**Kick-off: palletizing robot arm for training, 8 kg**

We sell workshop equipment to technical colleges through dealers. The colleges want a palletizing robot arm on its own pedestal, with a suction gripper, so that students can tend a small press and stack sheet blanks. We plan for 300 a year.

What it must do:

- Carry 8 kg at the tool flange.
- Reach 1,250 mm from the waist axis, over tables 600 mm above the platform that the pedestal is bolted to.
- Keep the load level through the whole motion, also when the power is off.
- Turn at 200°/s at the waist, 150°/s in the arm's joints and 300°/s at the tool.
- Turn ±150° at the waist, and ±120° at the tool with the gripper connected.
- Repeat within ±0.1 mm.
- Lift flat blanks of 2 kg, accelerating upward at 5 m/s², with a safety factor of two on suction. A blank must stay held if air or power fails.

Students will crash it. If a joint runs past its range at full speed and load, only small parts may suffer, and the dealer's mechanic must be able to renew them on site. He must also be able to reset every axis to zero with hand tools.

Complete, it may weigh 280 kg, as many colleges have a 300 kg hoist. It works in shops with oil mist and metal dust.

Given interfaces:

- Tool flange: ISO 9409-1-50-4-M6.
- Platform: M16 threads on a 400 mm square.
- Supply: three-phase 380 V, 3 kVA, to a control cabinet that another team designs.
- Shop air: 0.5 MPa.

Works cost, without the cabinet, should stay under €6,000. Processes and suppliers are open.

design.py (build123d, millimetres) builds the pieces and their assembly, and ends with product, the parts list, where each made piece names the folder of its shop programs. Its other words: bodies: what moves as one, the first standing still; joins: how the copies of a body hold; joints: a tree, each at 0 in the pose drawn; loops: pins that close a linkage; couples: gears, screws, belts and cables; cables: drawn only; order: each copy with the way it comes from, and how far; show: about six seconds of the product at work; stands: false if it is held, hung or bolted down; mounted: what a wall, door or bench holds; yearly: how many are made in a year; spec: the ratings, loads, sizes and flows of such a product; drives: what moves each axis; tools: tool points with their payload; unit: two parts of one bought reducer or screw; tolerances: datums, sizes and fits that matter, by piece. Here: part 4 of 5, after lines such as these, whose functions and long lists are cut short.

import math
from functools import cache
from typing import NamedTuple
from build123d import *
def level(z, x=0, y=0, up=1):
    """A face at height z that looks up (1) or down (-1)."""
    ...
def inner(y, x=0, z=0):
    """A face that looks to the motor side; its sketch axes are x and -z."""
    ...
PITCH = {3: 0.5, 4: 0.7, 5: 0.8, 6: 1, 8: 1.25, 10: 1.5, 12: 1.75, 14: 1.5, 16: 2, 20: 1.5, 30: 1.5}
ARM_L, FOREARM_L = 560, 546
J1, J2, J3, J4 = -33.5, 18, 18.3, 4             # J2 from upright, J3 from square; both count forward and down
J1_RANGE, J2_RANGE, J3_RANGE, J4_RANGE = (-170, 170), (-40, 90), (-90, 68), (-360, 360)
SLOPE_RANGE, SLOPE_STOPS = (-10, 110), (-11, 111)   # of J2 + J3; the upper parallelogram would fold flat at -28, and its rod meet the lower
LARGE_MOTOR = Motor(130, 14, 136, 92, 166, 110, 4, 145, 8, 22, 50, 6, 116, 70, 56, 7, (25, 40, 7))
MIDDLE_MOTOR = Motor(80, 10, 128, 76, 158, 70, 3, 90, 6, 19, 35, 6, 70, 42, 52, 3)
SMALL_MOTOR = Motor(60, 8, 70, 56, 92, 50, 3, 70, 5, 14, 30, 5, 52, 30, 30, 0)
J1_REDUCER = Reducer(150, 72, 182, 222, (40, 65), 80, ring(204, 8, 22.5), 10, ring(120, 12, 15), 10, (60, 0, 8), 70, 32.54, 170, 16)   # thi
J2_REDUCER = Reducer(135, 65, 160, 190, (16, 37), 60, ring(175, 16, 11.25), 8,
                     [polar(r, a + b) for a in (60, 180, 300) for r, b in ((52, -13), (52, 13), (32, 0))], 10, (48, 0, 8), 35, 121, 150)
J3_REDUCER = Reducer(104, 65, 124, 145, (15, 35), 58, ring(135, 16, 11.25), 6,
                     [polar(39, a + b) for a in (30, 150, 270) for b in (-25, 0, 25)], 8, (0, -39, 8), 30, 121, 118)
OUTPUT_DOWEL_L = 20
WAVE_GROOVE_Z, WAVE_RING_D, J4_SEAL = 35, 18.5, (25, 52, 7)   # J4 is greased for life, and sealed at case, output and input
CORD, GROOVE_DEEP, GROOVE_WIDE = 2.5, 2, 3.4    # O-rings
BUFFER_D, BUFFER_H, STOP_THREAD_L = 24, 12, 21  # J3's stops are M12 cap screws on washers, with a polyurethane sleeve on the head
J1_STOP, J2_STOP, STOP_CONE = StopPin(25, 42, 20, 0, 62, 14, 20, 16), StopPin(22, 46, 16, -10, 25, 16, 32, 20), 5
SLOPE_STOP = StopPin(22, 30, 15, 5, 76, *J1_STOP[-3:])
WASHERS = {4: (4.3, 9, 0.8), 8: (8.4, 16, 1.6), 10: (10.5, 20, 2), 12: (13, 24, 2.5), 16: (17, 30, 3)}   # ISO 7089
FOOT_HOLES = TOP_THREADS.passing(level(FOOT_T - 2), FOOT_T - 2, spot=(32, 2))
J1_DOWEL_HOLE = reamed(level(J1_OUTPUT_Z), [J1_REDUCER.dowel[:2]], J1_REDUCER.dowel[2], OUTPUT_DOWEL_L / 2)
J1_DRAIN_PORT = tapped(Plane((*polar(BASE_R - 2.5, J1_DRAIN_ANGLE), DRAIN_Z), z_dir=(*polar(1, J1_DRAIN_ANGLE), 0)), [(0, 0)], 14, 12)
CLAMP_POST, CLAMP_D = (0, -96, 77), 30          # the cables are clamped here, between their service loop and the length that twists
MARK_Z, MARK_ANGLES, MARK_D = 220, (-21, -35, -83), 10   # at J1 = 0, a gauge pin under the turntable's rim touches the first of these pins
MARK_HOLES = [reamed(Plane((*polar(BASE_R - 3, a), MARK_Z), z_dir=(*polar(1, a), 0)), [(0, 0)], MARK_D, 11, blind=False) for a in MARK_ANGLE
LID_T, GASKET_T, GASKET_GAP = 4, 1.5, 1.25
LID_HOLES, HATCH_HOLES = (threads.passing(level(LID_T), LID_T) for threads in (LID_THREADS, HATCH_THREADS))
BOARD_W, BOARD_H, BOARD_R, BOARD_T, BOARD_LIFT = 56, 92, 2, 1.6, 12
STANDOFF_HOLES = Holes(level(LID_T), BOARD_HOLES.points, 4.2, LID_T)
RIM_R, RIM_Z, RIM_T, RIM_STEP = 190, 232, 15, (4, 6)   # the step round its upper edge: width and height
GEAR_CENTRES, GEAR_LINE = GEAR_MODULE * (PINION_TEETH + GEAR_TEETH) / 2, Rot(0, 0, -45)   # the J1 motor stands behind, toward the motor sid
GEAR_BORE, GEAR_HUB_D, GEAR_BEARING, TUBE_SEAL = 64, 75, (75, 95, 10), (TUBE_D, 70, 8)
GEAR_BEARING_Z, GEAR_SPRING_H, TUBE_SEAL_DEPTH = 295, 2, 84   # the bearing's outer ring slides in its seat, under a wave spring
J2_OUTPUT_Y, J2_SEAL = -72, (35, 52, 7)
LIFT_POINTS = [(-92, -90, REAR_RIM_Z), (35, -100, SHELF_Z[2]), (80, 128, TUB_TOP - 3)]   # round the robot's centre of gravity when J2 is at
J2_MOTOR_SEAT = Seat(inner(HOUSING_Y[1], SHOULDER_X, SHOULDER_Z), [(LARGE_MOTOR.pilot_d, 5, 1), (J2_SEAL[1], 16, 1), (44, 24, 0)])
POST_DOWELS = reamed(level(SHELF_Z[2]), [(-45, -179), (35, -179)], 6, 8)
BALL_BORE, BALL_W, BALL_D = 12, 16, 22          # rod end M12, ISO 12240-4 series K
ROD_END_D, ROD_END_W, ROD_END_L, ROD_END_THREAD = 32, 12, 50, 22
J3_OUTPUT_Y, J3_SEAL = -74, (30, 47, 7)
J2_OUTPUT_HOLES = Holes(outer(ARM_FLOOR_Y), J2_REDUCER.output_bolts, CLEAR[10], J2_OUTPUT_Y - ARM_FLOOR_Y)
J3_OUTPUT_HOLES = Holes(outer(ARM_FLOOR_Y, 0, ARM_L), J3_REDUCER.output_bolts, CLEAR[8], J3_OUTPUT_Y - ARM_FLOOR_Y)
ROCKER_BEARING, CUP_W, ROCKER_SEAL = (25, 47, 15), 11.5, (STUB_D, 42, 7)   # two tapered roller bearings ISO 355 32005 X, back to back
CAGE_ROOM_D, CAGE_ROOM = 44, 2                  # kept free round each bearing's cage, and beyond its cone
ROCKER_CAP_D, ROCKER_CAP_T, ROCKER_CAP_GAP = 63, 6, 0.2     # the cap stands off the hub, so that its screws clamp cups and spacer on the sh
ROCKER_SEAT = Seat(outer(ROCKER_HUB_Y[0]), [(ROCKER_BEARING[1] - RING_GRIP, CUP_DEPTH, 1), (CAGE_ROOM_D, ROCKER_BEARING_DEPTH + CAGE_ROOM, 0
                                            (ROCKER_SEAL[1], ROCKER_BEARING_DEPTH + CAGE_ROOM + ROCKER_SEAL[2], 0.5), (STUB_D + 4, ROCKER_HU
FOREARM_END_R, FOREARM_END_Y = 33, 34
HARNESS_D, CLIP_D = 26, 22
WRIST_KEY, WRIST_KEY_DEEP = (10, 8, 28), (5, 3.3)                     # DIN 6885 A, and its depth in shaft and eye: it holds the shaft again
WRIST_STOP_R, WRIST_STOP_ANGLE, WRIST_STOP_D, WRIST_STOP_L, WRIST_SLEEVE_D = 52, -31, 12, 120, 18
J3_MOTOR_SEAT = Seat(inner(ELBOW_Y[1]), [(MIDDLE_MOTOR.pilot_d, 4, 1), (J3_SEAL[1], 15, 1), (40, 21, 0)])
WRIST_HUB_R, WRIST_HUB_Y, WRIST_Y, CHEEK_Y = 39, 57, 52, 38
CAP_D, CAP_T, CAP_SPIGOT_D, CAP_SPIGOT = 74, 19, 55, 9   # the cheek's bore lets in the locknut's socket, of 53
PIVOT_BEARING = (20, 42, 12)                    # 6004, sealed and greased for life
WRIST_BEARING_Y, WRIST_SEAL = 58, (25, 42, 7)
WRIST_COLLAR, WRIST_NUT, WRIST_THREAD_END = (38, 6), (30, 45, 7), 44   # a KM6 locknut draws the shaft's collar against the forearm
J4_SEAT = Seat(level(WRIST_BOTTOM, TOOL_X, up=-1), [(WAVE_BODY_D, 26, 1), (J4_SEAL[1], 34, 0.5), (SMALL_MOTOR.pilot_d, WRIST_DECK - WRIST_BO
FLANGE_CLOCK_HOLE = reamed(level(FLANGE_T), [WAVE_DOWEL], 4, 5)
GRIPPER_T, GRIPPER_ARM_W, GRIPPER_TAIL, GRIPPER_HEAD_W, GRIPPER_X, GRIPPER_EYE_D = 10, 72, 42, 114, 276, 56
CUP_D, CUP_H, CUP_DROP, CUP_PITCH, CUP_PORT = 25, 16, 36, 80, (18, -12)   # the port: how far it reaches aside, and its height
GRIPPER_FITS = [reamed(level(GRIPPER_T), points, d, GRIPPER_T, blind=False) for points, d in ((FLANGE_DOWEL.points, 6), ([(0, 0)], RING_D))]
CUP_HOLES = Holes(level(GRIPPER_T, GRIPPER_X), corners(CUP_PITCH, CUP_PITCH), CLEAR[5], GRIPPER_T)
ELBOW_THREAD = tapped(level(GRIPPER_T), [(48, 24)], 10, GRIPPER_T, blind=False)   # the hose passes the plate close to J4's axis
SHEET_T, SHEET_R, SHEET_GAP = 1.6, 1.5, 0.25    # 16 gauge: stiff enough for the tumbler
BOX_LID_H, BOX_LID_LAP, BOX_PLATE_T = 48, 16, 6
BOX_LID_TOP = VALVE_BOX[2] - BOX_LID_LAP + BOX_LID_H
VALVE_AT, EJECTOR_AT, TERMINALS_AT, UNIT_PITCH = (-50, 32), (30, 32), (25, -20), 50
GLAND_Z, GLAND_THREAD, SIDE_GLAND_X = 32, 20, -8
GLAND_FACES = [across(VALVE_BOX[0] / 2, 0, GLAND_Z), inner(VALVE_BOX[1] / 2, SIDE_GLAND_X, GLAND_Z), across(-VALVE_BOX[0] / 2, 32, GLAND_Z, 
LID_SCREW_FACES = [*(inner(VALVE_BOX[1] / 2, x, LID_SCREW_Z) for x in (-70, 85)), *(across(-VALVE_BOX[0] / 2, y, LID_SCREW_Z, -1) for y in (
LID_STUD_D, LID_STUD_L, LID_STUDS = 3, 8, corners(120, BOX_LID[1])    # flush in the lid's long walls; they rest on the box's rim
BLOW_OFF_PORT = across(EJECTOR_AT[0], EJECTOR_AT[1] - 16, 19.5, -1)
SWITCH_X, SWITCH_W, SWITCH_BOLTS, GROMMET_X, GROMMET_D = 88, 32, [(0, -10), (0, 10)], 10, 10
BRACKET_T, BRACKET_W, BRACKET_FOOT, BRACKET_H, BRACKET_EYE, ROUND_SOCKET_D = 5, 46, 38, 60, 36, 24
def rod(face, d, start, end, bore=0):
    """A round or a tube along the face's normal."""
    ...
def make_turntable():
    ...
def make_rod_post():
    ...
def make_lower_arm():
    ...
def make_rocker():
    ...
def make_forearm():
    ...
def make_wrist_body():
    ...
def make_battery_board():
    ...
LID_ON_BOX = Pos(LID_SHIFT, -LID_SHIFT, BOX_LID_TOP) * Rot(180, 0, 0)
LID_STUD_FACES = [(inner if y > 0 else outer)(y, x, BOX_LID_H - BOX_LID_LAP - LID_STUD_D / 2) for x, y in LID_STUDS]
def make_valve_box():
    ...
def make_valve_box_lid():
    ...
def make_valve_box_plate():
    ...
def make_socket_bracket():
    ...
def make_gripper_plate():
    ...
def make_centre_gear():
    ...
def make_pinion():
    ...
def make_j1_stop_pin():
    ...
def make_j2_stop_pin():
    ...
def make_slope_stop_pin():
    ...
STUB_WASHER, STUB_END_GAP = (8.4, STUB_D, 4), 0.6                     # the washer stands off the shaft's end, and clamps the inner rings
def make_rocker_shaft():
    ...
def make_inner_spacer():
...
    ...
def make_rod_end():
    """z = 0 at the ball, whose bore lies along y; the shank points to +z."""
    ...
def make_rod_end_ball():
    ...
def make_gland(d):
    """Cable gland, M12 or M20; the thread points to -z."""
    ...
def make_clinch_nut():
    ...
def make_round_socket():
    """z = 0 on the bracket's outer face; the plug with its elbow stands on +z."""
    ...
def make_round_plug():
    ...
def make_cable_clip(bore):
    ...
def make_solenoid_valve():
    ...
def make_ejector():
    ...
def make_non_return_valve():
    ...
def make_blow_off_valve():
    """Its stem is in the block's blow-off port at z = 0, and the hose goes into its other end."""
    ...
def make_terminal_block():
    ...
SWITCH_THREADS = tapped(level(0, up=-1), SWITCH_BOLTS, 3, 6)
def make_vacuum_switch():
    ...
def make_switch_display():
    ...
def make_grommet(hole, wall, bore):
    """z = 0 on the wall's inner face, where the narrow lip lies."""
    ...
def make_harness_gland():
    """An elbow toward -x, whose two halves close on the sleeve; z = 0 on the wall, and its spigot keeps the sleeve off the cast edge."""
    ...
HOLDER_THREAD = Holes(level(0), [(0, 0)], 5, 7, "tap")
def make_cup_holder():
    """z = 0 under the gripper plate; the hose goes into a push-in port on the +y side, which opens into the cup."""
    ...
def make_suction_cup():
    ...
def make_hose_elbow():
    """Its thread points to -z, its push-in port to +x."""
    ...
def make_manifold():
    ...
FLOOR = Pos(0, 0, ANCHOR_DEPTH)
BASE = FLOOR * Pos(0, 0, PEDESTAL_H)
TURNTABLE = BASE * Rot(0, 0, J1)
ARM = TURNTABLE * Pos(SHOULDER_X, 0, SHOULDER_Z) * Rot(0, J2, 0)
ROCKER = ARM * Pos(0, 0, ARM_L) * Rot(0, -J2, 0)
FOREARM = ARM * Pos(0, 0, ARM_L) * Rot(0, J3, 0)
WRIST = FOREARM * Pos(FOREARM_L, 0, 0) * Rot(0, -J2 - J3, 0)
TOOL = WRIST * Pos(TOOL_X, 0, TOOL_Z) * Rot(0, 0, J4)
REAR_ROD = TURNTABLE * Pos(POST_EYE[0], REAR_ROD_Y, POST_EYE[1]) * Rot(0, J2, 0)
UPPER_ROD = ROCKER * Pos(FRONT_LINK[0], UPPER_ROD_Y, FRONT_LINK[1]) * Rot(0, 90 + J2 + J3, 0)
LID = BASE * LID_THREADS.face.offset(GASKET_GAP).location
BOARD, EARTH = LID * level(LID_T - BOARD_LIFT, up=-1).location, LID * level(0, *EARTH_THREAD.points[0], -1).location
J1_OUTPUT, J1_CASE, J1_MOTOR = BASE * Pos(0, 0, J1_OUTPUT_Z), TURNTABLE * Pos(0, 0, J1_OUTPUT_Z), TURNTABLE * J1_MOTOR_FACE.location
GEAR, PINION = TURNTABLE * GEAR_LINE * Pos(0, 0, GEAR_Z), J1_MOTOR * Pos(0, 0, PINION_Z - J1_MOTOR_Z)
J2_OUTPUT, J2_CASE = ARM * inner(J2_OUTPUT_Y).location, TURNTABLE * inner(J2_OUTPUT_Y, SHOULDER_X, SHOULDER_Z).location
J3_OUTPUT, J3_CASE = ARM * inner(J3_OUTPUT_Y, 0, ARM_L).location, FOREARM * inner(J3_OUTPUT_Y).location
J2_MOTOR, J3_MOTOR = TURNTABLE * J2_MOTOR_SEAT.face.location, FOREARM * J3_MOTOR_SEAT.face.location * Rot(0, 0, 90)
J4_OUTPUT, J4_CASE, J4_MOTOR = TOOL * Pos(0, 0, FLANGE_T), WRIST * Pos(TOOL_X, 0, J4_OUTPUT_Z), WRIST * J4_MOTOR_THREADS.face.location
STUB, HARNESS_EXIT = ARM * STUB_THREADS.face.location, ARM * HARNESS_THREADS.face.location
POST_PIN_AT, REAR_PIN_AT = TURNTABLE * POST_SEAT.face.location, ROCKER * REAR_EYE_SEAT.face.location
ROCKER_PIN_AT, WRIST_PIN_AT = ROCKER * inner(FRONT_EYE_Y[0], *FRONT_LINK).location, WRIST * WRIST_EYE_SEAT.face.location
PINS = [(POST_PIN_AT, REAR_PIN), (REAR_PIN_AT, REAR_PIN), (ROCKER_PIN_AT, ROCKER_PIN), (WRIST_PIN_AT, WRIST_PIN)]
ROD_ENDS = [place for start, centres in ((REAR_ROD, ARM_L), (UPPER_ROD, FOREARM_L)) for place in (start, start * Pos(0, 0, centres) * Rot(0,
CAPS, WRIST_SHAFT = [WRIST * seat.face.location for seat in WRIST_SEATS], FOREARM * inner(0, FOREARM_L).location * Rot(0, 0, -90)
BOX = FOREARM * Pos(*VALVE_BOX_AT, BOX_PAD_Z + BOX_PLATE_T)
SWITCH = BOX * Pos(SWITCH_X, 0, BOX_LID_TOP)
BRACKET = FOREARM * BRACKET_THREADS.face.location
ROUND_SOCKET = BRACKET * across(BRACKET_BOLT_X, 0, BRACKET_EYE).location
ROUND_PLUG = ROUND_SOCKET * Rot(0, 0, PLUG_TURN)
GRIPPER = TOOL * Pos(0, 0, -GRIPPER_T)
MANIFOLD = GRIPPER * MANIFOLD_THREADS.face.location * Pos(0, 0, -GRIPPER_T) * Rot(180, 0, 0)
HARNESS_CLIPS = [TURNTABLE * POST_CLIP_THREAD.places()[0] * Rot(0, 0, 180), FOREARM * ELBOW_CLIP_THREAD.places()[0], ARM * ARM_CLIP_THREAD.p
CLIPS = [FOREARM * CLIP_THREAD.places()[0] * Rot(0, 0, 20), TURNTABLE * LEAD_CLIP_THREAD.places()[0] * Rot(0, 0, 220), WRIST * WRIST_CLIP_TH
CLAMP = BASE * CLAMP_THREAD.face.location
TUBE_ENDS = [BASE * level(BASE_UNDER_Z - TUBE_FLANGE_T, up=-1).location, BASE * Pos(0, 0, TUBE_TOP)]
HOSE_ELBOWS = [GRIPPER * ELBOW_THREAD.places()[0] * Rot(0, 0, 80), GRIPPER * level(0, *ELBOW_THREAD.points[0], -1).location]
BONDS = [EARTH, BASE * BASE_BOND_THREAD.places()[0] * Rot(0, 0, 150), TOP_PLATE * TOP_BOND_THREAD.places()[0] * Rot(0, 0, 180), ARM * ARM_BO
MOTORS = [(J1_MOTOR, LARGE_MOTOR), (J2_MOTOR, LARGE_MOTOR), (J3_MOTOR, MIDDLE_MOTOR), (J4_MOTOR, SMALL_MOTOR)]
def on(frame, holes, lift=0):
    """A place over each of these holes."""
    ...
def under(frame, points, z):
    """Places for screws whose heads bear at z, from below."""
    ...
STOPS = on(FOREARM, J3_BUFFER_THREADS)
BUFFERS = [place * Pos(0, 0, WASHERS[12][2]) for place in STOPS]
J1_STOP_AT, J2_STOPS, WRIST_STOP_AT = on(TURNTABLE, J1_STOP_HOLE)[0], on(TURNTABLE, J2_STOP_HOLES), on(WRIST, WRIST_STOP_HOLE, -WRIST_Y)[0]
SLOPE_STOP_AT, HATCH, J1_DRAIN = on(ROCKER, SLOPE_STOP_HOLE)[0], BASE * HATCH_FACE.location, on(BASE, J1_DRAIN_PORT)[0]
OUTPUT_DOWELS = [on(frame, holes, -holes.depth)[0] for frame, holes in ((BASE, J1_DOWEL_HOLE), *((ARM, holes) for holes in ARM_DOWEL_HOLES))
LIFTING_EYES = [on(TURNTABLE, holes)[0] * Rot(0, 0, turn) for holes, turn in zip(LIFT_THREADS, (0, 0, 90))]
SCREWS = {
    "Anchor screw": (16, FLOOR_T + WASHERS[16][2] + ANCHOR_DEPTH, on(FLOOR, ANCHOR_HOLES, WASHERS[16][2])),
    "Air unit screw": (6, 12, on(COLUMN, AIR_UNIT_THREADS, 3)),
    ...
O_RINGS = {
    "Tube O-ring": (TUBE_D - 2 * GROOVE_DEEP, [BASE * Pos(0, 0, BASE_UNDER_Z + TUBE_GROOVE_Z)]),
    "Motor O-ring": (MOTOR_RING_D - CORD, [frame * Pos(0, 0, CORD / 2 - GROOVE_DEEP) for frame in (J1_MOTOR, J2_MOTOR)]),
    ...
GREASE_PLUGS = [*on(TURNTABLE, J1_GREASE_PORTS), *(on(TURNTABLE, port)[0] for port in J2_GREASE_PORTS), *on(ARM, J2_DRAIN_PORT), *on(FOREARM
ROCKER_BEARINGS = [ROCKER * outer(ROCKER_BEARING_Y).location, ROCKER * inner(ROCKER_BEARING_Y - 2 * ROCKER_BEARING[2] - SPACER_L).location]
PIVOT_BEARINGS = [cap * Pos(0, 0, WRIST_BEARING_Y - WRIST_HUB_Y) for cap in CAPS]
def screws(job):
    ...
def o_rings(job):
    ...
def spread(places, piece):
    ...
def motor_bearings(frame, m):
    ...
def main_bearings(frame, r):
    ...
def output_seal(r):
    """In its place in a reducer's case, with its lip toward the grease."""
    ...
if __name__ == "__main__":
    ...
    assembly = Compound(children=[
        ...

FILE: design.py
        *spread(under(LID, STANDOFF_HOLES.points, LID_T), rod(Plane.XY, 4.2, 0, BOARD_LIFT, 3)),  # Standoff
        BOARD * make_battery_board(),  # Battery board-1

        J1_OUTPUT * make_reducer_output(J1_REDUCER),  # J1 reducer output-1
        J1_CASE * make_reducer_case(J1_REDUCER),  # J1 reducer case-1
        *main_bearings(J1_CASE, J1_REDUCER),  # J1 main bearing
        J1_CASE * output_seal(J1_REDUCER),  # J1 output seal-1
        J1_CASE * GEAR_LINE * make_input_sleeve(),  # J1 reducer input-1
        J1_OUTPUT * make_input_bearing(),  # J1 input bearing-1
        *spread(OUTPUT_DOWELS, make_dowel(J1_DOWEL_HOLE.d, OUTPUT_DOWEL_L)),  # Output dowel
        GEAR * make_centre_gear(),  # Centre gear-1
        TURNTABLE * Pos(0, 0, GEAR_BEARING_Z) * make_gear_inner_ring(),  # Gear bearing inner ring-1
        TURNTABLE * Pos(0, 0, GEAR_BEARING_Z) * make_gear_outer_ring(),  # Gear bearing outer ring-1
        TURNTABLE * Pos(0, 0, GEAR_BEARING_Z + GEAR_BEARING[2]) * make_washer(GEAR_BEARING[1] - 10, GEAR_BEARING[1] - 1, GEAR_SPRING_H),  # Gear bearing spring-1

        TURNTABLE * level(RIM_Z + TUBE_SEAL_DEPTH, up=-1).location * make_lip_seal(TUBE_SEAL),  # Tube seal-1
        PINION * make_pinion(),  # Pinion-1
        PINION * Pos(0, 0, -3) * make_washer(6.6, 28, 3),  # Pinion washer-1
        TURNTABLE * make_turntable(),  # Turntable-1
        *spread(LIFTING_EYES, make_eye_bolt()),  # Lifting eye
        J1_STOP_AT * make_j1_stop_pin(),  # J1 stop pin-1
        J1_STOP_AT * stop_sleeve(J1_STOP),  # Stop sleeve-1
        *spread(J2_STOPS, make_j2_stop_pin()),  # J2 stop pin
        *spread(J2_STOPS, stop_sleeve(J2_STOP)),  # J2 stop sleeve
        *spread((J1_MOTOR, J2_MOTOR), make_motor_housing(LARGE_MOTOR)),  # Large motor housing
        *spread((J1_MOTOR, J2_MOTOR), make_motor_stator(LARGE_MOTOR)),  # Large motor stator
        *spread((J1_MOTOR, J2_MOTOR), make_motor_rotor(LARGE_MOTOR)),  # Large motor rotor
        *motor_bearings(J1_MOTOR, LARGE_MOTOR) + motor_bearings(J2_MOTOR, LARGE_MOTOR),  # Large motor bearing
        *spread([frame * level(LARGE_MOTOR.seal[2] - LARGE_MOTOR.pilot, up=-1).location for frame in (J1_MOTOR, J2_MOTOR)], make_lip_seal(LARGE_MOTOR.seal)),  # Large motor seal
        *spread((J1_MOTOR, J2_MOTOR), make_motor_brake(LARGE_MOTOR)),  # Large motor brake
        *spread((J1_MOTOR, J2_MOTOR), make_motor_encoder(LARGE_MOTOR)),  # Large motor encoder
        *spread((J1_MOTOR, J2_MOTOR), make_key(LARGE_MOTOR)),  # Large motor key

        J2_CASE * make_reducer_case(J2_REDUCER),  # J2 reducer case-1
        *main_bearings(J2_CASE, J2_REDUCER),  # J2 main bearing
        J2_CASE * output_seal(J2_REDUCER),  # J2 output seal-1
        J2_OUTPUT * make_reducer_output(J2_REDUCER),  # J2 reducer output-1
        J2_MOTOR * make_input_gear(J2_REDUCER, LARGE_MOTOR),  # J2 input gear-1
        J2_MOTOR * level(J2_SEAL[2] - J2_MOTOR_SEAT.steps[1][1], up=-1).location * make_lip_seal(J2_SEAL),  # J2 input seal-1
        TURNTABLE * make_rod_post(),  # Rod post-1
        *spread(on(TURNTABLE, POST_DOWELS, -8), make_dowel(6, 16)),  # Post dowel
        ARM * make_lower_arm(),  # Lower arm-1
        *spread(on(ARM, J2_OUTPUT_HOLES), make_washer(*WASHERS[10])),  # J2 output washer
        *spread(on(ARM, J3_OUTPUT_HOLES), make_washer(*WASHERS[8])),  # J3 output washer
        HARNESS_EXIT * make_harness_gland(),  # Harness gland-1

        J3_OUTPUT * make_reducer_output(J3_REDUCER),  # J3 reducer output-1
        J3_CASE * make_reducer_case(J3_REDUCER),  # J3 reducer case-1
        *main_bearings(J3_CASE, J3_REDUCER),  # J3 main bearing
        J3_CASE * output_seal(J3_REDUCER),  # J3 output seal-1
        J3_MOTOR * make_input_gear(J3_REDUCER, MIDDLE_MOTOR),  # J3 input gear-1
        J3_MOTOR * level(J3_SEAL[2] - J3_MOTOR_SEAT.steps[1][1], up=-1).location * make_lip_seal(J3_SEAL),  # J3 input seal-1
        J3_MOTOR * make_motor_housing(MIDDLE_MOTOR),  # J3 motor housing-1
        J3_MOTOR * make_motor_stator(MIDDLE_MOTOR),  # J3 motor stator-1
        J3_MOTOR * make_motor_rotor(MIDDLE_MOTOR),  # J3 motor rotor-1
        *motor_bearings(J3_MOTOR, MIDDLE_MOTOR),  # J3 motor bearing
        J3_MOTOR * make_motor_brake(MIDDLE_MOTOR),  # J3 motor brake-1
        J3_MOTOR * make_motor_encoder(MIDDLE_MOTOR),  # J3 motor encoder-1
        J3_MOTOR * make_key(MIDDLE_MOTOR),  # J3 motor key-1
        FOREARM * make_forearm(),  # Forearm-1

        STUB * make_rocker_shaft(),  # Rocker shaft-1
        ROCKER * make_rocker(),  # Rocker-1
        SLOPE_STOP_AT * make_slope_stop_pin(),  # Slope stop pin-1
        SLOPE_STOP_AT * stop_sleeve(SLOPE_STOP),  # Stop sleeve-2
        ROCKER_BEARINGS[0] * Pos(0, 0, -CAGE_ROOM - ROCKER_SEAL[2]) * make_lip_seal(ROCKER_SEAL),  # Rocker seal-1
        *spread(ROCKER_BEARINGS, make_bearing_cone()),  # Rocker bearing inner ring
        *spread(ROCKER_BEARINGS, make_bearing_cup()),  # Rocker bearing outer ring
        ROCKER_BEARINGS[0] * Pos(0, 0, ROCKER_BEARING[2]) * make_inner_spacer(),  # Inner spacer-1
        ROCKER_BEARINGS[0] * Pos(0, 0, ROCKER_BEARING[2]) * make_outer_spacer(),  # Outer spacer-1
        ROCKER_BEARINGS[1] * Pos(0, 0, -STUB_WASHER[2]) * make_washer(*STUB_WASHER),  # Rocker washer-1
        ROCKER * ROCKER_SEAT.face.offset(ROCKER_CAP_GAP).location * make_rocker_cap(),  # Rocker cap-1
        *spread((POST_PIN_AT, REAR_PIN_AT), make_rear_pin()),  # Rear pin
        ROCKER_PIN_AT * make_rocker_pin(),  # Rocker pin-1
        WRIST_PIN_AT * make_wrist_pin(),  # Wrist pin-1
        REAR_ROD * make_rear_rod(),  # Rear rod-1
        UPPER_ROD * make_upper_rod(),  # Upper rod-1
        *spread(ROD_ENDS[::2], make_rod_end()),  # Right rod end
        *spread(ROD_ENDS[1::2], make_rod_end()),  # Left rod end
        *spread([frame * Pos(0, 0, pin.reach) for frame, pin in PINS[::2]], make_rod_end_ball()),  # Right rod ball
        *spread([frame * Pos(0, 0, pin.reach) for frame, pin in PINS[1::2]], make_rod_end_ball()),  # Left rod ball
        *spread([place * Pos(0, 0, ROD_END_L) for place in ROD_ENDS[::2]], make_nut(12, 18, 6)),  # Right rod locknut
        *spread([place * Pos(0, 0, ROD_END_L) for place in ROD_ENDS[1::2]], make_nut(12, 18, 6)),  # Left rod locknut
        *spread([frame * Pos(0, 0, pin.reach + BALL_W / 2) for frame, pin in PINS], make_washer(6.4, 18, 1.6)),  # Rod end washer

        WRIST_SHAFT * make_wrist_shaft(),  # Wrist shaft-1
        WRIST_SHAFT * make_wrist_key(),  # Wrist key-1
        FOREARM * inner(FOREARM_END_Y, FOREARM_L).location * make_locknut(),  # Wrist locknut, thread lock-1
        *spread(PIVOT_BEARINGS, make_inner_ring(PIVOT_BEARING)),  # Pivot bearing inner ring
        *spread(PIVOT_BEARINGS, make_outer_ring(PIVOT_BEARING)),  # Pivot bearing outer ring
        WRIST * make_wrist_body(),  # Wrist body-1
        WRIST_STOP_AT * Pos(0, 0, -WRIST_STOP_L / 2) * make_dowel(WRIST_STOP_D, WRIST_STOP_L),  # Wrist stop pin-1
        WRIST_STOP_AT * Pos(0, 0, -CHEEK_Y) * make_sleeve(WRIST_STOP_D, WRIST_SLEEVE_D, 2 * CHEEK_Y),  # Wrist stop sleeve-1
        *spread(CAPS, make_wrist_cap()),  # Wrist cap
        *spread([place * Pos(0, 0, PIVOT_BEARING[2]) for place in PIVOT_BEARINGS], make_washer(30, PIVOT_BEARING[1] - 0.2, SHIM_T)),  # Wrist shim
        *spread([cap * Pos(0, 0, 1 - CAP_SPIGOT) for cap in CAPS], make_lip_seal(WRIST_SEAL)),  # Wrist seal
        J4_CASE * make_wave_case(),  # J4 circular spline-1
        J4_OUTPUT * make_flexspline(),  # J4 flexspline-1
        J4_MOTOR * make_wave_generator(),  # J4 wave generator-1
        WRIST * J4_SEAT.face.offset(-J4_SEAT.steps[1][1]).location * make_lip_seal(J4_SEAL),  # J4 input seal-1
        J4_MOTOR * make_motor_housing(SMALL_MOTOR),  # J4 motor housing-1
        J4_MOTOR * make_motor_stator(SMALL_MOTOR),  # J4 motor stator-1
        J4_MOTOR * make_motor_rotor(SMALL_MOTOR),  # J4 motor rotor-1
        *motor_bearings(J4_MOTOR, SMALL_MOTOR),  # J4 motor bearing
        J4_MOTOR * make_motor_encoder(SMALL_MOTOR),  # J4 motor encoder-1
        J4_MOTOR * make_key(SMALL_MOTOR),  # J4 motor key-1
        TOOL * make_tool_flange(),  # Tool flange-1
        on(TOOL, FLANGE_CLOCK_HOLE, -FLANGE_CLOCK_HOLE.depth)[0] * make_dowel(FLANGE_CLOCK_HOLE.d, 2 * FLANGE_CLOCK_HOLE.depth),  # Flange dowel-1

        GRIPPER * make_gripper_plate(),  # Gripper plate-1
        TOOL * make_centring_ring(),  # Centring ring-1
        on(GRIPPER, GRIPPER_FITS[0], -GRIPPER_T)[0] * make_dowel(6, 16),  # Gripper dowel-1
        *spread([GRIPPER * Pos(GRIPPER_X + x, y) * Rot(0, 0, 180 * (y > 0)) for x, y in CUP_HOLES.points], make_cup_holder()),  # Cup holder
        *spread(on(GRIPPER, CUP_HOLES, -GRIPPER_T - CUP_DROP), make_suction_cup()),  # Suction cup
        MANIFOLD * make_manifold(),  # Vacuum manifold-1
        *spread(HOSE_ELBOWS, make_hose_elbow()),  # Hose elbow

        BOX * Pos(0, 0, -BOX_PLATE_T) * make_valve_box_plate(),  # Valve box plate-1
        BOX * make_valve_box(),  # Valve box-1
        BOX * LID_ON_BOX * make_valve_box_lid(),  # Valve box lid-1
        *spread([BOX * LID_ON_BOX * face.location * Rot(180, 0, 0) for face in LID_STUD_FACES], rod(Plane.XY, LID_STUD_D, 0, LID_STUD_L)),  # Lid stud
        *spread([BOX * face.offset(-SHEET_T).location * Rot(180, 0, 0) for face in LID_SCREW_FACES], make_clinch_nut()),  # Clinch nut
        *spread([BOX * face.offset(SHEET_T).location for face in LID_SCREW_FACES], make_button_screw(4, 6)),  # Box lid screw
        *spread([BOX * face.location for face in GLAND_FACES], make_gland(GLAND_THREAD)),  # Box gland
        *spread([BOX * face.offset(-SHEET_T).location * Rot(180, 0, 0) for face in GLAND_FACES], make_nut(GLAND_THREAD, 30, 10)),  # Gland nut
        BOX * Pos(*VALVE_AT, SHEET_T) * make_solenoid_valve(),  # Solenoid valve-1
        BOX * Pos(*EJECTOR_AT, SHEET_T) * make_ejector(),  # Vacuum ejector-1
        BOX * Pos(*EJECTOR_AT, SHEET_T) * make_non_return_valve(),  # Non-return valve-1
        BOX * BLOW_OFF_PORT.location * make_blow_off_valve(),  # Blow-off check valve-1
        BOX * Pos(*TERMINALS_AT, SHEET_T) * make_terminal_block(),  # Terminal block-1
        SWITCH * make_vacuum_switch(),  # Vacuum switch-1
        SWITCH * make_switch_display(),  # Switch display-1
        BOX * Pos(GROMMET_X, 0, BOX_LID_TOP - SHEET_T) * make_grommet(GROMMET_D, SHEET_T, 7),  # Grommet-1
        BRACKET * make_socket_bracket(),  # Socket bracket-1
        ROUND_SOCKET * make_round_socket(),  # Round socket-1
        ROUND_SOCKET * level(-BRACKET_T, up=-1).location * make_nut(ROUND_SOCKET_D, 28, 4),  # Round socket nut-1
        ROUND_PLUG * make_round_plug(),  # Round plug-1
        *spread(CLIPS, make_cable_clip(CLIP_D)),  # Cable clip
        *spread(HARNESS_CLIPS, make_cable_clip(HARNESS_D)),  # Harness clip
        CLAMP * make_cable_clip(CLAMP_D),  # Harness clamp-1
        *spread(STOPS, make_washer(*WASHERS[12])),  # Stop washer
        *spread(BUFFERS, make_sleeve(HEAD[12][0], BUFFER_D, BUFFER_H)),  # Buffer
        *spread(GREASE_PLUGS, make_grease_plug()),  # Grease plug

        *o_rings("Tube O-ring"),  # Tube O-ring
        *o_rings("Motor O-ring"),  # Motor O-ring
        *o_rings("Output O-ring"),  # Output O-ring
        *o_rings("J1 case O-ring"),  # J1 case O-ring
        *o_rings("J2 case O-ring"),  # J2 case O-ring
        *o_rings("J3 case O-ring"),  # J3 case O-ring
        *o_rings("Drain O-ring"),  # Drain O-ring
        *o_rings("J4 case O-ring"),  # J4 case O-ring
        *o_rings("J4 output O-ring"),  # J4 output O-ring
        *screws("Anchor screw"),  # Anchor screw
        *screws("Air unit screw"),  # Air unit screw
        *screws("Foot screw"),  # Foot screw
        *screws("J1 output screw"),  # J1 output screw
        *screws("Tube screw"),  # Tube screw
        *screws("Socket screw"),  # Socket screw
        *screws("Board screw"),  # Board screw
        *screws("Earth screw"),  # Earth screw
        *screws("Bond screw"),  # Bond screw
        *screws("J1 case screw"),  # J1 case screw
        *screws("J1 stop screw, thread lock"),  # J1 stop screw, thread lock
        *screws("Stop screw"),  # Stop screw
        *screws("J1 motor screw"),  # J1 motor screw
        *screws("Gear screw, thread lock"),  # Gear screw, thread lock
        *screws("Pinion screw, thread lock"),  # Pinion screw, thread lock
        *screws("J2 case screw"),  # J2 case screw
        *screws("J2 motor screw"),  # J2 motor screw
        *screws("J2 draw screw, thread lock"),  # J2 draw screw, thread lock
        *screws("J2 output screw"),  # J2 output screw
        *screws("Harness gland screw"),  # Harness gland screw
        *screws("Post screw"),  # Post screw
        *screws("J3 case screw"),  # J3 case screw
        *screws("J3 motor screw"),  # J3 motor screw
        *screws("J3 draw screw, thread lock"),  # J3 draw screw, thread lock
        *screws("J3 output screw"),  # J3 output screw
        *screws("Rocker shaft screw"),  # Rocker shaft screw
        *screws("Rocker bearing screw, thread lock"),  # Rocker bearing screw, thread lock
        *screws("Rocker cap screw"),  # Rocker cap screw
        *screws("Pin screw"),  # Pin screw
        *screws("Rod end screw, thread lock"),  # Rod end screw, thread lock
        *screws("Wrist cap screw"),  # Wrist cap screw
        *screws("J4 case screw"),  # J4 case screw
        *screws("J4 motor screw"),  # J4 motor screw
        *screws("J4 draw screw, thread lock"),  # J4 draw screw, thread lock
        *screws("Flange screw"),  # Flange screw
        *screws("Gripper screw"),  # Gripper screw
        *screws("Cup screw"),  # Cup screw
        *screws("Manifold screw"),  # Manifold screw
        *screws("Valve box screw"),  # Valve box screw
        *screws("Valve screw"),  # Valve screw
        *screws("Switch screw"),  # Switch screw
        *screws("Bracket screw, thread lock"),  # Bracket screw, thread lock
        *screws("Clip screw"),  # Clip screw
    ])


# ---------------------------------------------------------------- the product

ORANGE, BLACK, GREY, DARK_STEEL = "#d4692a paint", "#1c1d20 paint", "#b4b8b8 paint", "blackened steel"
SCREW_FINISH = {"J4 case screw": ORANGE, "Cup screw": "zinc steel", "Earth screw": "zinc steel", "Bond screw": "zinc steel"}


def made(name, material, finish, **more):
    return {name: {"folder": name.lower().replace(" ", "_"), "material": material, "finish": finish, **more}}


def unit(bought, parts):
    """The parts of one bought unit: finish, grams and what else there is to say of each."""
    return {name: {"bought": bought, "finish": finish, "grams": grams, **(more[0] if more else {})} for name, (finish, grams, *more) in parts.items()}


def motor_unit(name, bought, m, grams):
    """A motor's grams are shared out among its parts."""
    shares = {"housing": (BLACK, 0.26), "stator": ("copper", 0.36), "rotor": ("steel", 0.23), "bearing": ("steel", 0.01), "encoder": ("green plastic", 0.02)}
    shares |= {"brake": (DARK_STEEL, 0.11)} if "brake" in bought else {}
    parts = unit(bought, {f"{name} {part}": (finish, round(grams * share)) for part, (finish, share) in shares.items()})
    parts |= rubber(bought, f"{name} seal", "rubber FKM", m.seal[1] // 4) if m.seal else {}
    parts[f"{name} rotor"]["threads"] = shaft_thread(m).threads()
    length = key_span(m)[1] - key_span(m)[0]
    return parts | unit(f"parallel key DIN 6885 B {m.key}x{m.key}x{length}", {f"{name} key": ("steel", round(m.key ** 2 * length * 0.00785))})


def male(d, start, end, pitch=None):
    return {"threads": [{"male": True, "d": d, "pitch": pitch or PITCH[d], "from": [0, 0, start], "to": [0, 0, end]}]}


def female(d, start, end, pitch=None):
    return {"threads": [male(d, start, end, pitch)["threads"][0] | {"male": False}]}


def rubber(bought, name, material, grams, finish="black rubber", **more):
    return unit(bought, {name: (finish, grams, {"material": material, **more})})


pieces = {
    **made("Floor plate", "mild steel S235", BLACK), **made("Column", "mild steel S235", BLACK),
    **made("Gusset", "mild steel S235", BLACK), **made("Top plate", "mild steel S235", BLACK),
    **made("Base", "cast iron", "#303236 paint"), **made("Connector lid", "mild steel S235", "#303236 paint"), **made("Hatch cover", "mild steel S235", "#303236 paint"),
    **made("Lid gasket", "rubber NBR", "black rubber"), **made("Battery board", "FR4", "green plastic"),
    **made("Cable tube", "steel C45", DARK_STEEL),
    **made("Centre gear", "case-hardening steel 16MnCr5", "steel"), **made("Pinion", "case-hardening steel 16MnCr5", "steel"),
    **made("Turntable", "ductile iron", ORANGE), **made("Rod post", "ductile iron", ORANGE), **made("Rocker", "ductile iron", ORANGE),
    # The three aluminium castings come from the foundry in temper T6, which has no step of its own
    **made("Lower arm", "aluminium A356", ORANGE), **made("Forearm", "aluminium A356", ORANGE), **made("Wrist body", "aluminium A356", ORANGE),
    **{k: v for name in ("Rocker shaft", "Wrist shaft", "Rear pin", "Rocker pin", "Wrist pin", "J1 stop pin", "J2 stop pin")
       for k, v in made(name, "alloy steel 42CrMo4", DARK_STEEL).items()}, **made("Slope stop pin", "alloy steel 42CrMo4", ORANGE),
    **{k: v for name in ("Inner spacer", "Outer spacer", "Rocker cap", "Wrist cap", "Rear rod", "Upper rod", "Tool flange", "Centring ring")
       for k, v in made(name, "steel C45", DARK_STEEL).items()},
    **made("Gripper plate", "aluminium 6061-T6", "#dcdcd6 paint"),
    **made("Valve box", "steel DC01", GREY), **made("Valve box lid", "steel DC01", GREY),
    **made("Valve box plate", "mild steel S235", BLACK), **made("Socket bracket", "mild steel S235", ORANGE),

    **motor_unit("Large motor", "AC servo motor 130 mm, 1.5 kW, 4.8 N m, 14.4 N m peak, 5000 rpm, with 24 V brake 12 N m, absolute encoder and shaft oil seal", LARGE_MOTOR, 7600),
    **motor_unit("J3 motor", "AC servo motor 80 mm, 750 W, 2.4 N m, 7.2 N m peak, 5000 rpm, with 24 V brake 3.2 N m and absolute encoder", MIDDLE_MOTOR, 3300),
    **motor_unit("J4 motor", "AC servo motor 60 mm, 200 W, 0.64 N m, 1.9 N m peak, 6000 rpm, with absolute encoder", SMALL_MOTOR, 1100),
    **unit("hollow cycloidal reducer, own type, 32.54:1, 490 N m, main bearings 166 mm outside, 1764 N m running and 6200 N m static; output 150 with 12 x M10 and lip seal, input sleeve on a 6813", {
        "J1 reducer case": (DARK_STEEL, 4840), "J1 main bearing": ("steel", 630), "J1 input bearing": ("steel", 130), "J1 output seal": ("black rubber", 40, {"material": "rubber FKM"}),
        "J1 reducer output": ("steel", 6600, {"threads": output_threads(J1_REDUCER).threads()}), "J1 reducer input": ("steel", 1200, {"threads": SLEEVE_THREADS.threads()})}),
    **unit("cycloidal reducer, own type, 121:1, 412 N m, main bearings 1666 N m; output 135 with 9 x M10 and lip seal", {
        "J2 reducer case": (DARK_STEEL, 3000), "J2 main bearing": ("steel", 400), "J2 output seal": ("black rubber", 30, {"material": "rubber FKM"}),
        "J2 reducer output": ("steel", 5300, {"threads": output_threads(J2_REDUCER).threads()}), "J2 input gear": ("steel", 300)}),
    **unit("cycloidal reducer, own type, 121:1, 167 N m, main bearings 882 N m; output 104 with 9 x M8 and lip seal", {
        "J3 reducer case": (DARK_STEEL, 1400), "J3 main bearing": ("steel", 250), "J3 output seal": ("black rubber", 20, {"material": "rubber FKM"}),
        "J3 reducer output": ("steel", 2700, {"threads": output_threads(J3_REDUCER).threads()}), "J3 input gear": ("steel", 190)}),
    **unit("strain wave reducer size 17, 80:1, 29 N m, with crossed-roller bearing and lip seal; own type, output 52 with 8 x M4", {
        "J4 circular spline": (ORANGE, 360), "J4 flexspline": ("steel", 230, {"threads": WAVE_THREADS.threads()}), "J4 wave generator": ("steel", 90)}),
    **unit("ball bearing 6815, 75x95x10", {"Gear bearing inner ring": ("steel", 65), "Gear bearing outer ring": ("steel", 85)}),
    **unit("wave spring washer 85 x 94 x 0.6, free height 4.5, 150 N at 2", {"Gear bearing spring": ("steel", 6)}),
    **unit("tapered roller bearing 32005 X, 25x47x15, cup 11.5 wide, C0 32 kN", {"Rocker bearing inner ring": ("steel", 70), "Rocker bearing outer ring": ("steel", 43)}),
    "Pivot bearing inner ring": {"bought": "BEARING 6004"}, "Pivot bearing outer ring": {"bought": "BEARING 6004"},
    **{k: v for hand in ("Right", "Left") for k, v in unit(f"rod end M12 {hand.lower()}-hand, ISO 12240-4 series K", {
        f"{hand} rod end": ("zinc steel", 90, female(12, ROD_END_L, ROD_END_L - ROD_END_THREAD)), f"{hand} rod ball": ("chrome", 20)}).items()},
    **unit("thin nut M12 left-hand", {"Left rod locknut": (DARK_STEEL, 8, female(12, 0, 6))}),
    **{k: v for name, size in (("Tube seal", TUBE_SEAL), ("J2 input seal", J2_SEAL), ("J3 input seal", J3_SEAL), ("Wrist seal", WRIST_SEAL),
                               ("Rocker seal", ROCKER_SEAL), ("J4 input seal", J4_SEAL))
       for k, v in rubber("lip seal DIN 3760 A {}x{}x{}".format(*size), name, "rubber FKM", size[1] // 4).items()},
    **{name: {"bought": f"ORING {bore:g}x{CORD}"} for name, (bore, _) in O_RINGS.items()},
    **rubber("polyurethane sleeve 17.6 x 24 x 12, 90 Shore A", "Buffer", "TPU", 3, "#e6dcb4 plastic"),
    **rubber("polyurethane sleeve 13.6 x 20 x 16, 90 Shore A", "Stop sleeve", "TPU", 3, "#e6dcb4 plastic"),
    **rubber("polyurethane sleeve 15.6 x 32 x 20, 90 Shore A", "J2 stop sleeve", "TPU", 15, "#e6dcb4 plastic"),
    **rubber("polyurethane sleeve 11.6 x 18 x 76, 90 Shore A", "Wrist stop sleeve", "TPU", 13, "#e6dcb4 plastic"),
    **unit("eye bolt DIN 580 M12, 340 kg", {"Lifting eye": ("zinc steel", 180, male(12, 0, -20.5))}),
    **unit("locknut KM6, M30x1.5", {"Wrist locknut, thread lock": ("steel", 43, female(WRIST_NUT[0], 0, WRIST_NUT[2]))}),
    **unit("parallel key DIN 6885 A {}x{}x{}".format(*WRIST_KEY), {"Wrist key": ("steel", 16)}),
    **unit("taper screw plug DIN 906 M14x1.5", {"Drain plug": ("zinc steel", 9, male(J1_DRAIN_PORT.d, 0, -10))}),
    **unit("hexagon head screw plug M8 with sealing collar", {"Grease plug": ("zinc steel", 8, male(8, 0, -7))}),

    **unit("heavy connector size 16B, housing and hood with locking levers; inserts: 6 poles 690 V 40 A and 16 poles 400 V 16 A with earth for power, "
           "40 poles 250 V 10 A for signals", {
        "Heavy socket": ("#8e918f paint", 210), "Heavy plug": ("#8e918f paint", 330)}),
    **unit("round connector 24 mm, 7 poles, 5 A, with angled plug", {
        "Round socket": ("zinc steel", 40, male(ROUND_SOCKET_D, 0, -16, 1)), "Round socket nut": ("zinc steel", 6, female(ROUND_SOCKET_D, 0, 4, 1)), "Round plug": ("zinc steel", 70)}),
    **unit("cable gland M20x1.5", {"Box gland": ("black plastic", 12, male(GLAND_THREAD, 0, -12))}),
    **unit("cushioned P-clip 22 mm", {"Cable clip": ("blackened steel", 12)}), **unit("cushioned P-clip 26 mm", {"Harness clip": ("blackened steel", 14)}),
    **unit("cushioned P-clip 30 mm", {"Harness clamp": ("zinc steel", 16)}),
    **unit("push-in edge bush for a 48 mm tube bore, polyamide", {"Tube bush": ("black plastic", 14, {"material": "PA6"})}),

    **rubber("grommet 7 x 10", "Grommet", "rubber NBR", 1),
    **unit("split flange elbow with strain relief for a 26 mm sleeve, polyamide", {"Harness gland": ("black plastic", 68, {"material": "PA6"})}),
    **unit("air service unit G1/4: filter regulator, gauge, lubricator and bracket", {
        "Air service unit": (BLACK, 480), "Air unit bowl": ("#b9b6b0 plastic", 40), "Air unit gauge": ("white plastic", 50)}),
    **unit("solenoid valve 5/3, closed centre, G1/8, two coils 24 V 3 W", {"Solenoid valve": ("aluminium", 190)}),
    **unit("vacuum ejector with silencer, 1.3 mm nozzle, a non-return valve with a port for the switch, and a sprung check valve, opening at 0.15 MPa, in its blow-off port", {
        "Vacuum ejector": ("black plastic", 40), "Non-return valve": ("aluminium", 15), "Blow-off check valve": ("chrome", 6)}),
    **unit("push-in rotary elbow M10 for 8 mm hose", {"Hose elbow": ("chrome", 18, male(ELBOW_THREAD.d, 0, 0.2 - GRIPPER_T / 2))}),
    **unit("terminal block, 6 poles, 10 A", {"Terminal block": ("grey plastic", 30)}),
    **unit("digital vacuum switch 24 V 1 W", {"Vacuum switch": ("#d8d8d0 plastic", 40, {"threads": SWITCH_THREADS.threads()}), "Switch display": ("#26331c plastic", 2)}),
    **unit("bellows suction cup 25 mm on a holder with a side port for 4 mm hose", {
        "Cup holder": ("zinc steel", 20, {"threads": HOLDER_THREAD.threads()}), "Suction cup": ("black rubber", 3, {"material": "rubber NBR"})}),
    **unit("vacuum manifold, one inlet and four outlets", {"Vacuum manifold": ("black plastic", 30)}),

    **{job: {"bought": f"ISO4762 M{d}x{length}", "finish": SCREW_FINISH.get(job, DARK_STEEL)} for job, (d, length, _) in SCREWS.items()},
    "Lid screw": {"bought": "ISO7380 M5x12"}, "Hatch screw": {"bought": "ISO7380 M5x10"}, "Box lid screw": {"bought": "ISO7380 M4x6"},
    "Right rod locknut": {"bought": "ISO4035 M12", "finish": DARK_STEEL}, "Gland nut": {"bought": "ISO4035 M20x1.5"},
    "Air inlet gland": {"bought": "GLAND M12"}, "Air inlet nut": {"bought": "ISO4035 M12x1.5"},
    "Anchor washer": {"bought": "ISO7089 M16"}, "Earth washer": {"bought": "ISO7089 M4"},
    **{name: {"bought": f"ISO7089 M{d}", "finish": DARK_STEEL} for name, d in (("Stop washer", 12), ("J2 output washer", 10), ("J3 output washer", 8))},   # 300 HV
    **unit("shim rings DIN 988 30 x 42, 0.5 in all, chosen from the measured sizes before the caps are built", {"Wrist shim": ("steel", 3)}),
    **unit("serrated lock washer DIN 6798 A M4", {"Earth lock washer": ("zinc steel", 0.1)}), **unit("crimp ring lug M4, 2.5 mm2", {"Earth lug": ("zinc steel", 0.9)}),
    **unit("shaft end washer 6.6 x 28 x 3", {"Pinion washer": ("steel", 14)}),
    **unit("shaft end washer {} x {} x {}, hardened, 300 HV".format(*STUB_WASHER), {"Rocker washer": ("zinc steel", 24)}),
    **unit("large washer ISO 7093 M6", {"Rod end washer": (DARK_STEEL, 3)}),
    "Foot dowel": {"bought": "ISO2338 10x20"}, "Zero pin": {"bought": "ISO2338 10x20"},
    "Post dowel": {"bought": "ISO2338 6x16"}, "Gripper dowel": {"bought": "ISO2338 6x16"},
    "Output dowel": {"bought": "ISO2338 8x20"}, "Flange dowel": {"bought": "ISO2338 4x10"}, "Wrist stop pin": {"bought": "ISO2338 12x120", "finish": DARK_STEEL},
    "Lid stud": {"bought": "STUD M3x8", "finish": GREY},
    "Standoff": {"bought": "STANDOFF M3x12"}, "Clinch nut": {"bought": "CLINCH M4"},
}

MANY = {"Gusset": 4, "Anchor washer": 4, "Air unit bowl": 2, "Foot dowel": 2, "Zero pin": len(MARK_ANGLES), "Lid screw": len(LID_HOLES.points), "Hatch screw": len(HATCH_HOLES.points),
        "Heavy socket": 2, "Heavy plug": 2, "Standoff": 4, "J1 main bearing": 2, "J2 main bearing": 2, "J3 main bearing": 2, "J3 motor bearing": 2,
        "J4 motor bearing": 2, "Post dowel": 2, "Wrist cap": 2, "Wrist seal": 2, "Cup holder": 4, "Suction cup": 4, "Clinch nut": len(LID_SCREW_FACES),
        "Box lid screw": len(LID_SCREW_FACES), "Box gland": len(GLAND_FACES), "Gland nut": len(GLAND_FACES), "Wrist shim": 2,
        "Tube bush": 2, "Lifting eye": len(LIFT_POINTS), "J2 stop pin": 2, "J2 stop sleeve": 2, "Hose elbow": 2, "Lid stud": len(LID_STUDS),
        "Stop washer": len(STOPS), "Rocker bearing inner ring": 2, "Rocker bearing outer ring": 2, "Pivot bearing inner ring": 2, "Pivot bearing outer ring": 2,
        "J2 output washer": len(J2_OUTPUT_HOLES.points), "J3 output washer": len(J3_OUTPUT_HOLES.points)} | {job: len(row[2]) for job, row in SCREWS.items()}


def every(*names):
    """All copies of these pieces; a name with a number is that copy alone."""
    return [copy for name in names for copy in ([name] if name[-1].isdigit() else some(name, 1, MANY.get(name, 1)))]


def some(name, first, last):
    return [f"{name}-{k}" for k in range(first, last + 1)]


def large_motor(k):
    """What stands still in the first or second large motor."""
    return [*(f"Large motor {part}-{k}" for part in ("housing", "seal", "stator", "brake", "encoder")), *some("Large motor bearing", 2 * k - 1, 2 * k)]


def rod_part(part, k):
    """At the first to fourth pin: each rod has a right-hand and a left-hand end."""
    return f"{'Right' if k % 2 else 'Left'} rod {part}-{(k + 1) // 2}"


def pin_set(k):
    return [*some("Pin screw", 4 * k - 3, 4 * k), rod_part("ball", k), f"Rod end washer-{k}", f"Rod end screw, thread lock-{k}"]


def stop_set(k):
    return [f"{name}-{k}" for name in ("Stop washer", "Stop screw", "Buffer")]


def bond_set(k):
    return [*(f"Earth {part}-{k}" for part in ("lock washer", "lug", "washer")), f"Bond screw-{k - 1}" if k > 1 else "Earth screw-1"]


CLIP_NAMES = [*some("Harness clip", 1, len(HARNESS_CLIPS)), *some("Cable clip", 1, len(CLIPS)), "Harness clamp-1"]


def clip_set(k):
    """At the post, elbow, lower arm, forearm, turntable, wrist and base."""
    return [CLIP_NAMES[k - 1], f"Clip screw-{k}"]


def bearing(name, k):
    return [f"{name} bearing inner ring-{k}", f"{name} bearing outer ring-{k}"]


J3_MOTOR_PARTS = every("J3 motor housing", "J3 motor stator", "J3 motor bearing", "J3 motor brake", "J3 motor encoder")
J4_MOTOR_PARTS = every("J4 motor housing", "J4 motor stator", "J4 motor bearing", "J4 motor encoder")
BOX_FITTINGS = every("Solenoid valve", "Vacuum ejector", "Non-return valve", "Blow-off check valve", "Terminal block")

bodies = {
    "base": every("Floor plate", "Base", "J1 reducer output"),
    "turntable": [*every("Turntable", "J1 reducer case", "J1 main bearing", "J1 output seal", "J1 case O-ring", "J1 case screw", "Gear bearing outer ring", "Gear bearing spring", "Tube seal",
                         "J1 motor screw", "J2 motor screw", "J2 reducer case", "J2 main bearing", "J2 output seal", "J2 case O-ring", "J2 case screw", "J2 input seal",
                         "J1 stop pin", "Stop sleeve-1", "J1 stop screw, thread lock", "J2 stop pin", "J2 stop sleeve", "Lifting eye", "Rod post", "Post dowel", "Post screw", "Rear pin-1"),
                  *large_motor(1), *large_motor(2), *some("Motor O-ring", 1, 2), *some("Grease plug", 1, 4), *pin_set(1), *clip_set(1), *clip_set(5)],
    "centre gear": every("Centre gear", "J1 reducer input", "Gear screw, thread lock", "Gear bearing inner ring"),
    "J1 rotor": every("Large motor rotor-1", "Large motor key-1", "Pinion", "Pinion washer", "Pinion screw, thread lock"),
    "J2 rotor": every("Large motor rotor-2", "Large motor key-2", "J2 input gear", "J2 draw screw, thread lock"),
    "lower arm": [*every("Lower arm", "J2 reducer output", "J2 output screw", "J3 reducer output", "J3 output screw", "Grease plug-5", "Rocker shaft",
                         "J2 output washer", "J3 output washer", "Harness gland", "Harness gland screw",
                         "Rocker shaft screw", "Rocker bearing inner ring", "Inner spacer", "Rocker washer", "Rocker bearing screw, thread lock"),
                  *some("Output O-ring", 1, 2), *some("Output dowel", 2, 3), *bond_set(4), *clip_set(3)],
    "forearm": [*every("Forearm", "J3 reducer case", "J3 main bearing", "J3 output seal", "J3 case O-ring", "J3 case screw", "J3 input seal", "J3 motor screw",
                       "Wrist shaft", "Wrist key", "Wrist locknut, thread lock", "Pivot bearing inner ring",
                       "Valve box plate", "Valve box", "Valve box lid", "Lid stud", "Valve box screw", "Valve screw", "Clinch nut", "Box lid screw", "Box gland", "Gland nut",
                       "Vacuum switch", "Switch display", "Switch screw", "Grommet", "Socket bracket", "Bracket screw, thread lock", "Round socket", "Round socket nut",
                       "Round plug"),
                *J3_MOTOR_PARTS, *BOX_FITTINGS, *some("Grease plug", 6, 7), *stop_set(1), *stop_set(2), *clip_set(2), *clip_set(4)],
    "J3 rotor": every("J3 motor rotor", "J3 motor key", "J3 input gear", "J3 draw screw, thread lock"),
    "rocker": [*every("Rocker", "Rocker seal", "Rocker bearing outer ring", "Outer spacer", "Rocker cap", "Rocker cap screw", "Rear pin-2", "Rocker pin",
                      "Slope stop pin", "Stop sleeve-2"), *pin_set(2), *pin_set(3)],
    "rear rod": ["Rear rod-1", *(rod_part(part, k) for part in ("end", "locknut") for k in (1, 2))],
    "upper rod": ["Upper rod-1", *(rod_part(part, k) for part in ("end", "locknut") for k in (3, 4))],
    "wrist": [*every("Wrist body", "Wrist cap", "Wrist shim", "Wrist seal", "Pivot bearing outer ring", "Wrist cap screw", "Wrist pin", "Wrist stop pin", "Wrist stop sleeve",
                     "J4 circular spline", "J4 case O-ring", "J4 input seal", "J4 case screw", "J4 motor screw"),
              *J4_MOTOR_PARTS, *pin_set(4), *clip_set(6)],
    "J4 rotor": every("J4 motor rotor", "J4 motor key", "J4 wave generator", "J4 draw screw, thread lock"),
    "tool": every("Tool flange", "J4 flexspline", "J4 output O-ring", "Flange dowel", "Flange screw", "Gripper plate", "Centring ring", "Gripper dowel", "Gripper screw",
                  "Cup holder", "Suction cup", "Cup screw", "Vacuum manifold", "Manifold screw", "Hose elbow"),
}


def joined(how, holder, *copies):
    return [[copy, holder, how] for copy in every(*copies)]


joins = [
    # The pedestal has fillet welds all round.
    *joined("weld", "Column-1", "Floor plate", "Top plate", "Gusset"), *joined("weld", "Floor plate-1", "Gusset"),
    # Dowels are m6 in reamed holes, and seals and bushes are oversize as sold; all are drawn at their nominal sizes
    *joined("press", "Top plate-1", "Foot dowel"), *joined("press", "Base-1", "Zero pin", "Output dowel-1"), *joined("press", "Connector lid-1", "Standoff"),
    *joined("press", "Cable tube-1", "Tube bush"), *joined("press", "Turntable-1", "Tube seal", "J2 input seal", "Post dowel"),
    *joined("press", "Lower arm-1", *some("Output dowel", 2, 3)), *joined("press", "Forearm-1", "J3 input seal"),
    *joined("press", "Wrist body-1", "J4 input seal", "Wrist stop pin"), *joined("press", "Tool flange-1", "Flange dowel"),
    # These three inner rings are push fits on ground seats, 0 to 0.01 tight, and lie against shoulders
    *joined("press", "Centre gear-1", "Gear bearing inner ring"), *joined("press", "Wrist shaft-1", "Pivot bearing inner ring"),
    *joined("press", "Rocker-1", "Rocker seal", "Rocker bearing outer ring"),
    *(join for k in (1, 2) for join in joined("press", f"Wrist cap-{k}", f"Wrist seal-{k}", f"Pivot bearing outer ring-{k}")),
    *joined("press", "Gripper plate-1", "Centring ring", "Gripper dowel"), *joined("press", "Valve box-1", "Clinch nut"), *joined("press", "Valve box lid-1", "Lid stud"),
    # These stop pins are set in retaining compound, which leaves the iron round them unstressed; warmed, they pull out.
    *joined("glue", "Turntable-1", "J2 stop pin"), *joined("glue", "Rocker-1", "Slope stop pin"),
    *(join for k in (1, 2) for join in ([f"Buffer-{k}", f"Stop screw-{k}", "press"], [f"J2 stop sleeve-{k}", f"J2 stop pin-{k}", "press"])),
    *joined("press", "J1 stop pin-1", "Stop sleeve-1"), *joined("press", "Slope stop pin-1", "Stop sleeve-2"), *joined("press", "Wrist stop pin-1", "Wrist stop sleeve"),
    *joined("snap", "Valve box lid-1", "Grommet"),
]

X, Y, Z = (1, 0, 0), (0, 1, 0), (0, 0, 1)


def at(frame, point=(0, 0, 0)):
    return [round(v, 3) for v in (frame * Pos(*point)).position]


def way(frame, direction, sign=1):
    return [round(sign * v, 5) for v in ((frame * Pos(*direction)).position - frame.position).normalized()]


def hinge(name, parent, child, frame, axis, limits=None, pose=0):
    joint = {"name": name, "type": "hinge", "on": parent, "moves": child, "at": at(frame), "axis": way(frame, axis)}
    return joint | ({"range": [round(limit - pose, 1) for limit in limits]} if limits else {})


joints = [
    hinge("J1", "base", "turntable", J1_CASE, Z, J1_RANGE, J1),
    # No one pose gives J2 or J3 its whole range: the controller keeps their sum, the forearm's slope, within SLOPE_RANGE. At its lower end
    # the upper rod still has a lever of 50 and pulls 0.7 kN; 1 degree beyond either end the slope's stop meets. "after" names a pose of the
    # other axis from which the lower end of each range can be reached
    hinge("J2", "turntable", "lower arm", J2_OUTPUT, Z, J2_RANGE, J2) | {"after": {"J3": round(SLOPE_RANGE[0] - J2_RANGE[0] - J3, 1)}},
    hinge("J3", "lower arm", "forearm", J3_OUTPUT, Z, J3_RANGE, J3) | {"after": {"J2": SLOPE_RANGE[0] - J3_RANGE[0] - J2}},
    hinge("rocker pivot", "lower arm", "rocker", ROCKER_BEARINGS[0], (0, 0, -1)),
    hinge("rear rod pivot", "turntable", "rear rod", REAR_ROD, Y),
    hinge("wrist pivot", "forearm", "wrist", WRIST, Y),
    hinge("upper rod pivot", "rocker", "upper rod", UPPER_ROD, Y),
    hinge("J4", "wrist", "tool", TOOL, Z, J4_RANGE, J4),
    hinge("centre gear", "turntable", "centre gear", GEAR, Z),
    *(hinge(f"J{k} rotor", parent, f"J{k} rotor", frame, Z) for k, (parent, (frame, _)) in enumerate(zip(("turntable", "turntable", "forearm", "wrist"), MOTORS), 1)),
]


def put(names, frame=None, direction=Z, travel=60, sign=1, **more):
    return {"put": every(*names) if isinstance(names, list) else [names] if names[0] == "@" else every(names),
            **({"from": way(frame, direction, sign), "travel": travel} if frame else {}), **more}


def drive_in(job, first=1, last=None):
    _, length, places = SCREWS[job]
    return put(some(job, first, last or len(places)), places[first - 1], travel=length + 5)


def group(name, *steps):
    return {"group": name, "steps": list(steps)}


def singly(name, places, first, last, travel=20):
    return [put(f"{name}-{k}", places[k - 1], travel=travel) for k in range(first, last + 1)]


def stacked(copies, place, travel=30):
    return [put(copy, place, travel=travel) for copy in copies]


def clip_steps(k):
    return stacked(clip_set(k), (*HARNESS_CLIPS, *CLIPS, CLAMP)[k - 1], 20)


def stretched(name):
    """An O-ring is stretched over its spigot into the groove; "opened" stands for that"""
    return {"put": every(name), "in_place": "opened"}


def pin_steps(name, k):
    frame, pin = PINS[k - 1]
    return [put(name, frame, travel=110, sign=-1 if pin.through else 1), drive_in("Pin screw", 4 * k - 3, 4 * k)]


def rod_steps(name, k):
    """A rod is made up to length, then pushed onto both its pins."""
    ends = (k, k + 1)
    return [group(name, put(name.capitalize()), *(put(rod_part("locknut", j), ROD_ENDS[j - 1], travel=35, sign=-1) for j in ends),
                  *(put([rod_part("end", j), rod_part("ball", j)], ROD_ENDS[j - 1], travel=30, sign=-1) for j in ends))]


def ball_steps(k):
    return [put(f"Rod end washer-{k}", PINS[k - 1][0], travel=10), drive_in("Rod end screw, thread lock", k, k)]


order = [
    group("pedestal", put("Floor plate"), put("Column", FLOOR), put("Gusset", FLOOR, travel=300), put("Top plate", FLOOR)),
    {"put": ["@pedestal"]},
    put("Anchor washer", FLOOR), drive_in("Anchor screw"), put("Foot dowel", FLOOR), *stacked(bond_set(3), BONDS[2]),

    group("J1 reducer", put(["J1 reducer case", "J1 main bearing", "J1 output seal", "J1 reducer output", "J1 reducer input", "J1 input bearing"]), stretched("J1 case O-ring"),
          put("Drain O-ring", FLOOR, sign=-1), put("Centre gear", FLOOR), drive_in("Gear screw, thread lock"), put(bearing("Gear", 1), FLOOR)),
    group("waist", put("Turntable"), put("Lifting eye", FLOOR, travel=25), put("Tube seal", FLOOR, travel=100, sign=-1), put("Gear bearing spring", FLOOR, travel=100, sign=-1),
          put("@J1 reducer", FLOOR, travel=100, sign=-1), drive_in("J1 case screw"), *stacked(["J1 stop pin-1", "Stop sleeve-1"], J1_STOP_AT, 50),
          drive_in("J1 stop screw, thread lock"), *clip_steps(5)),
    group("cable tube", put("Cable tube"), stretched("Tube O-ring"), put("Tube bush-1", TUBE_ENDS[0], travel=20)),
    group("foot", put("Base"), put("Output dowel-1", FLOOR), *(put(f"Zero pin-{k}", on(BASE, holes)[0]) for k, holes in enumerate(MARK_HOLES, 1)),
          put("@waist", FLOOR, travel=90), drive_in("J1 output screw"), put("@cable tube", FLOOR, travel=340, sign=-1), drive_in("Tube screw"),
          put("Tube bush-2", TUBE_ENDS[1], travel=20), put("Drain plug", J1_DRAIN, travel=20), *stacked(bond_set(2), BONDS[1]), *clip_steps(7),
          put("Hatch cover", HATCH, travel=20), put("Hatch screw", HATCH, travel=20)),
    put("@foot", FLOOR), *(put(f"Foot screw-{k}", path=[[0, 0, 40], [x / 2, y / 2, 0]]) for k, (x, y) in enumerate(FOOT_HOLES.points, 1)),

    group("J1 motor", put([*large_motor(1), "Large motor rotor-1"]), put("Large motor key-1", J1_MOTOR, X, 10),
          put("Pinion", J1_MOTOR, sign=-1), put("Pinion washer", J1_MOTOR, sign=-1), drive_in("Pinion screw, thread lock")),
    put("Motor O-ring-1", J1_MOTOR, travel=10), put("@J1 motor", FLOOR, travel=90), drive_in("J1 motor screw"),
    put("J2 input seal", J2_MOTOR),
    # Input gears and the wave generator go in with their reducers, as one unit; later they come out on their motors
    group("J2 reducer", put(["J2 reducer case", "J2 main bearing", "J2 output seal", "J2 reducer output", "J2 input gear"]), stretched("J2 case O-ring"), put("Output O-ring-1", J2_OUTPUT, sign=-1)),
    put("@J2 reducer", J2_CASE, travel=100, sign=-1), drive_in("J2 case screw"),
    group("J2 motor", put([*large_motor(2), "Large motor rotor-2"]), put("Large motor key-2", J2_MOTOR, X, 10)),
    put("Motor O-ring-2", J2_MOTOR, travel=10), put("@J2 motor", J2_MOTOR), drive_in("J2 motor screw"), drive_in("J2 draw screw, thread lock"),
    *(step for k, place in enumerate(J2_STOPS, 1) for step in stacked([f"J2 stop pin-{k}", f"J2 stop sleeve-{k}"], place, 35)),
    group("lower arm", put("Lower arm"), put(some("Output dowel", 2, 3), J2_OUTPUT, travel=20), *stacked(bond_set(4), BONDS[3])),
    put("@lower arm", J2_OUTPUT, sign=-1), put("J2 output washer", J2_OUTPUT, sign=-1), drive_in("J2 output screw"),
    put("Harness gland", HARNESS_EXIT, travel=20), drive_in("Harness gland screw"), *clip_steps(3), *singly("Grease plug", GREASE_PLUGS, 1, 5),
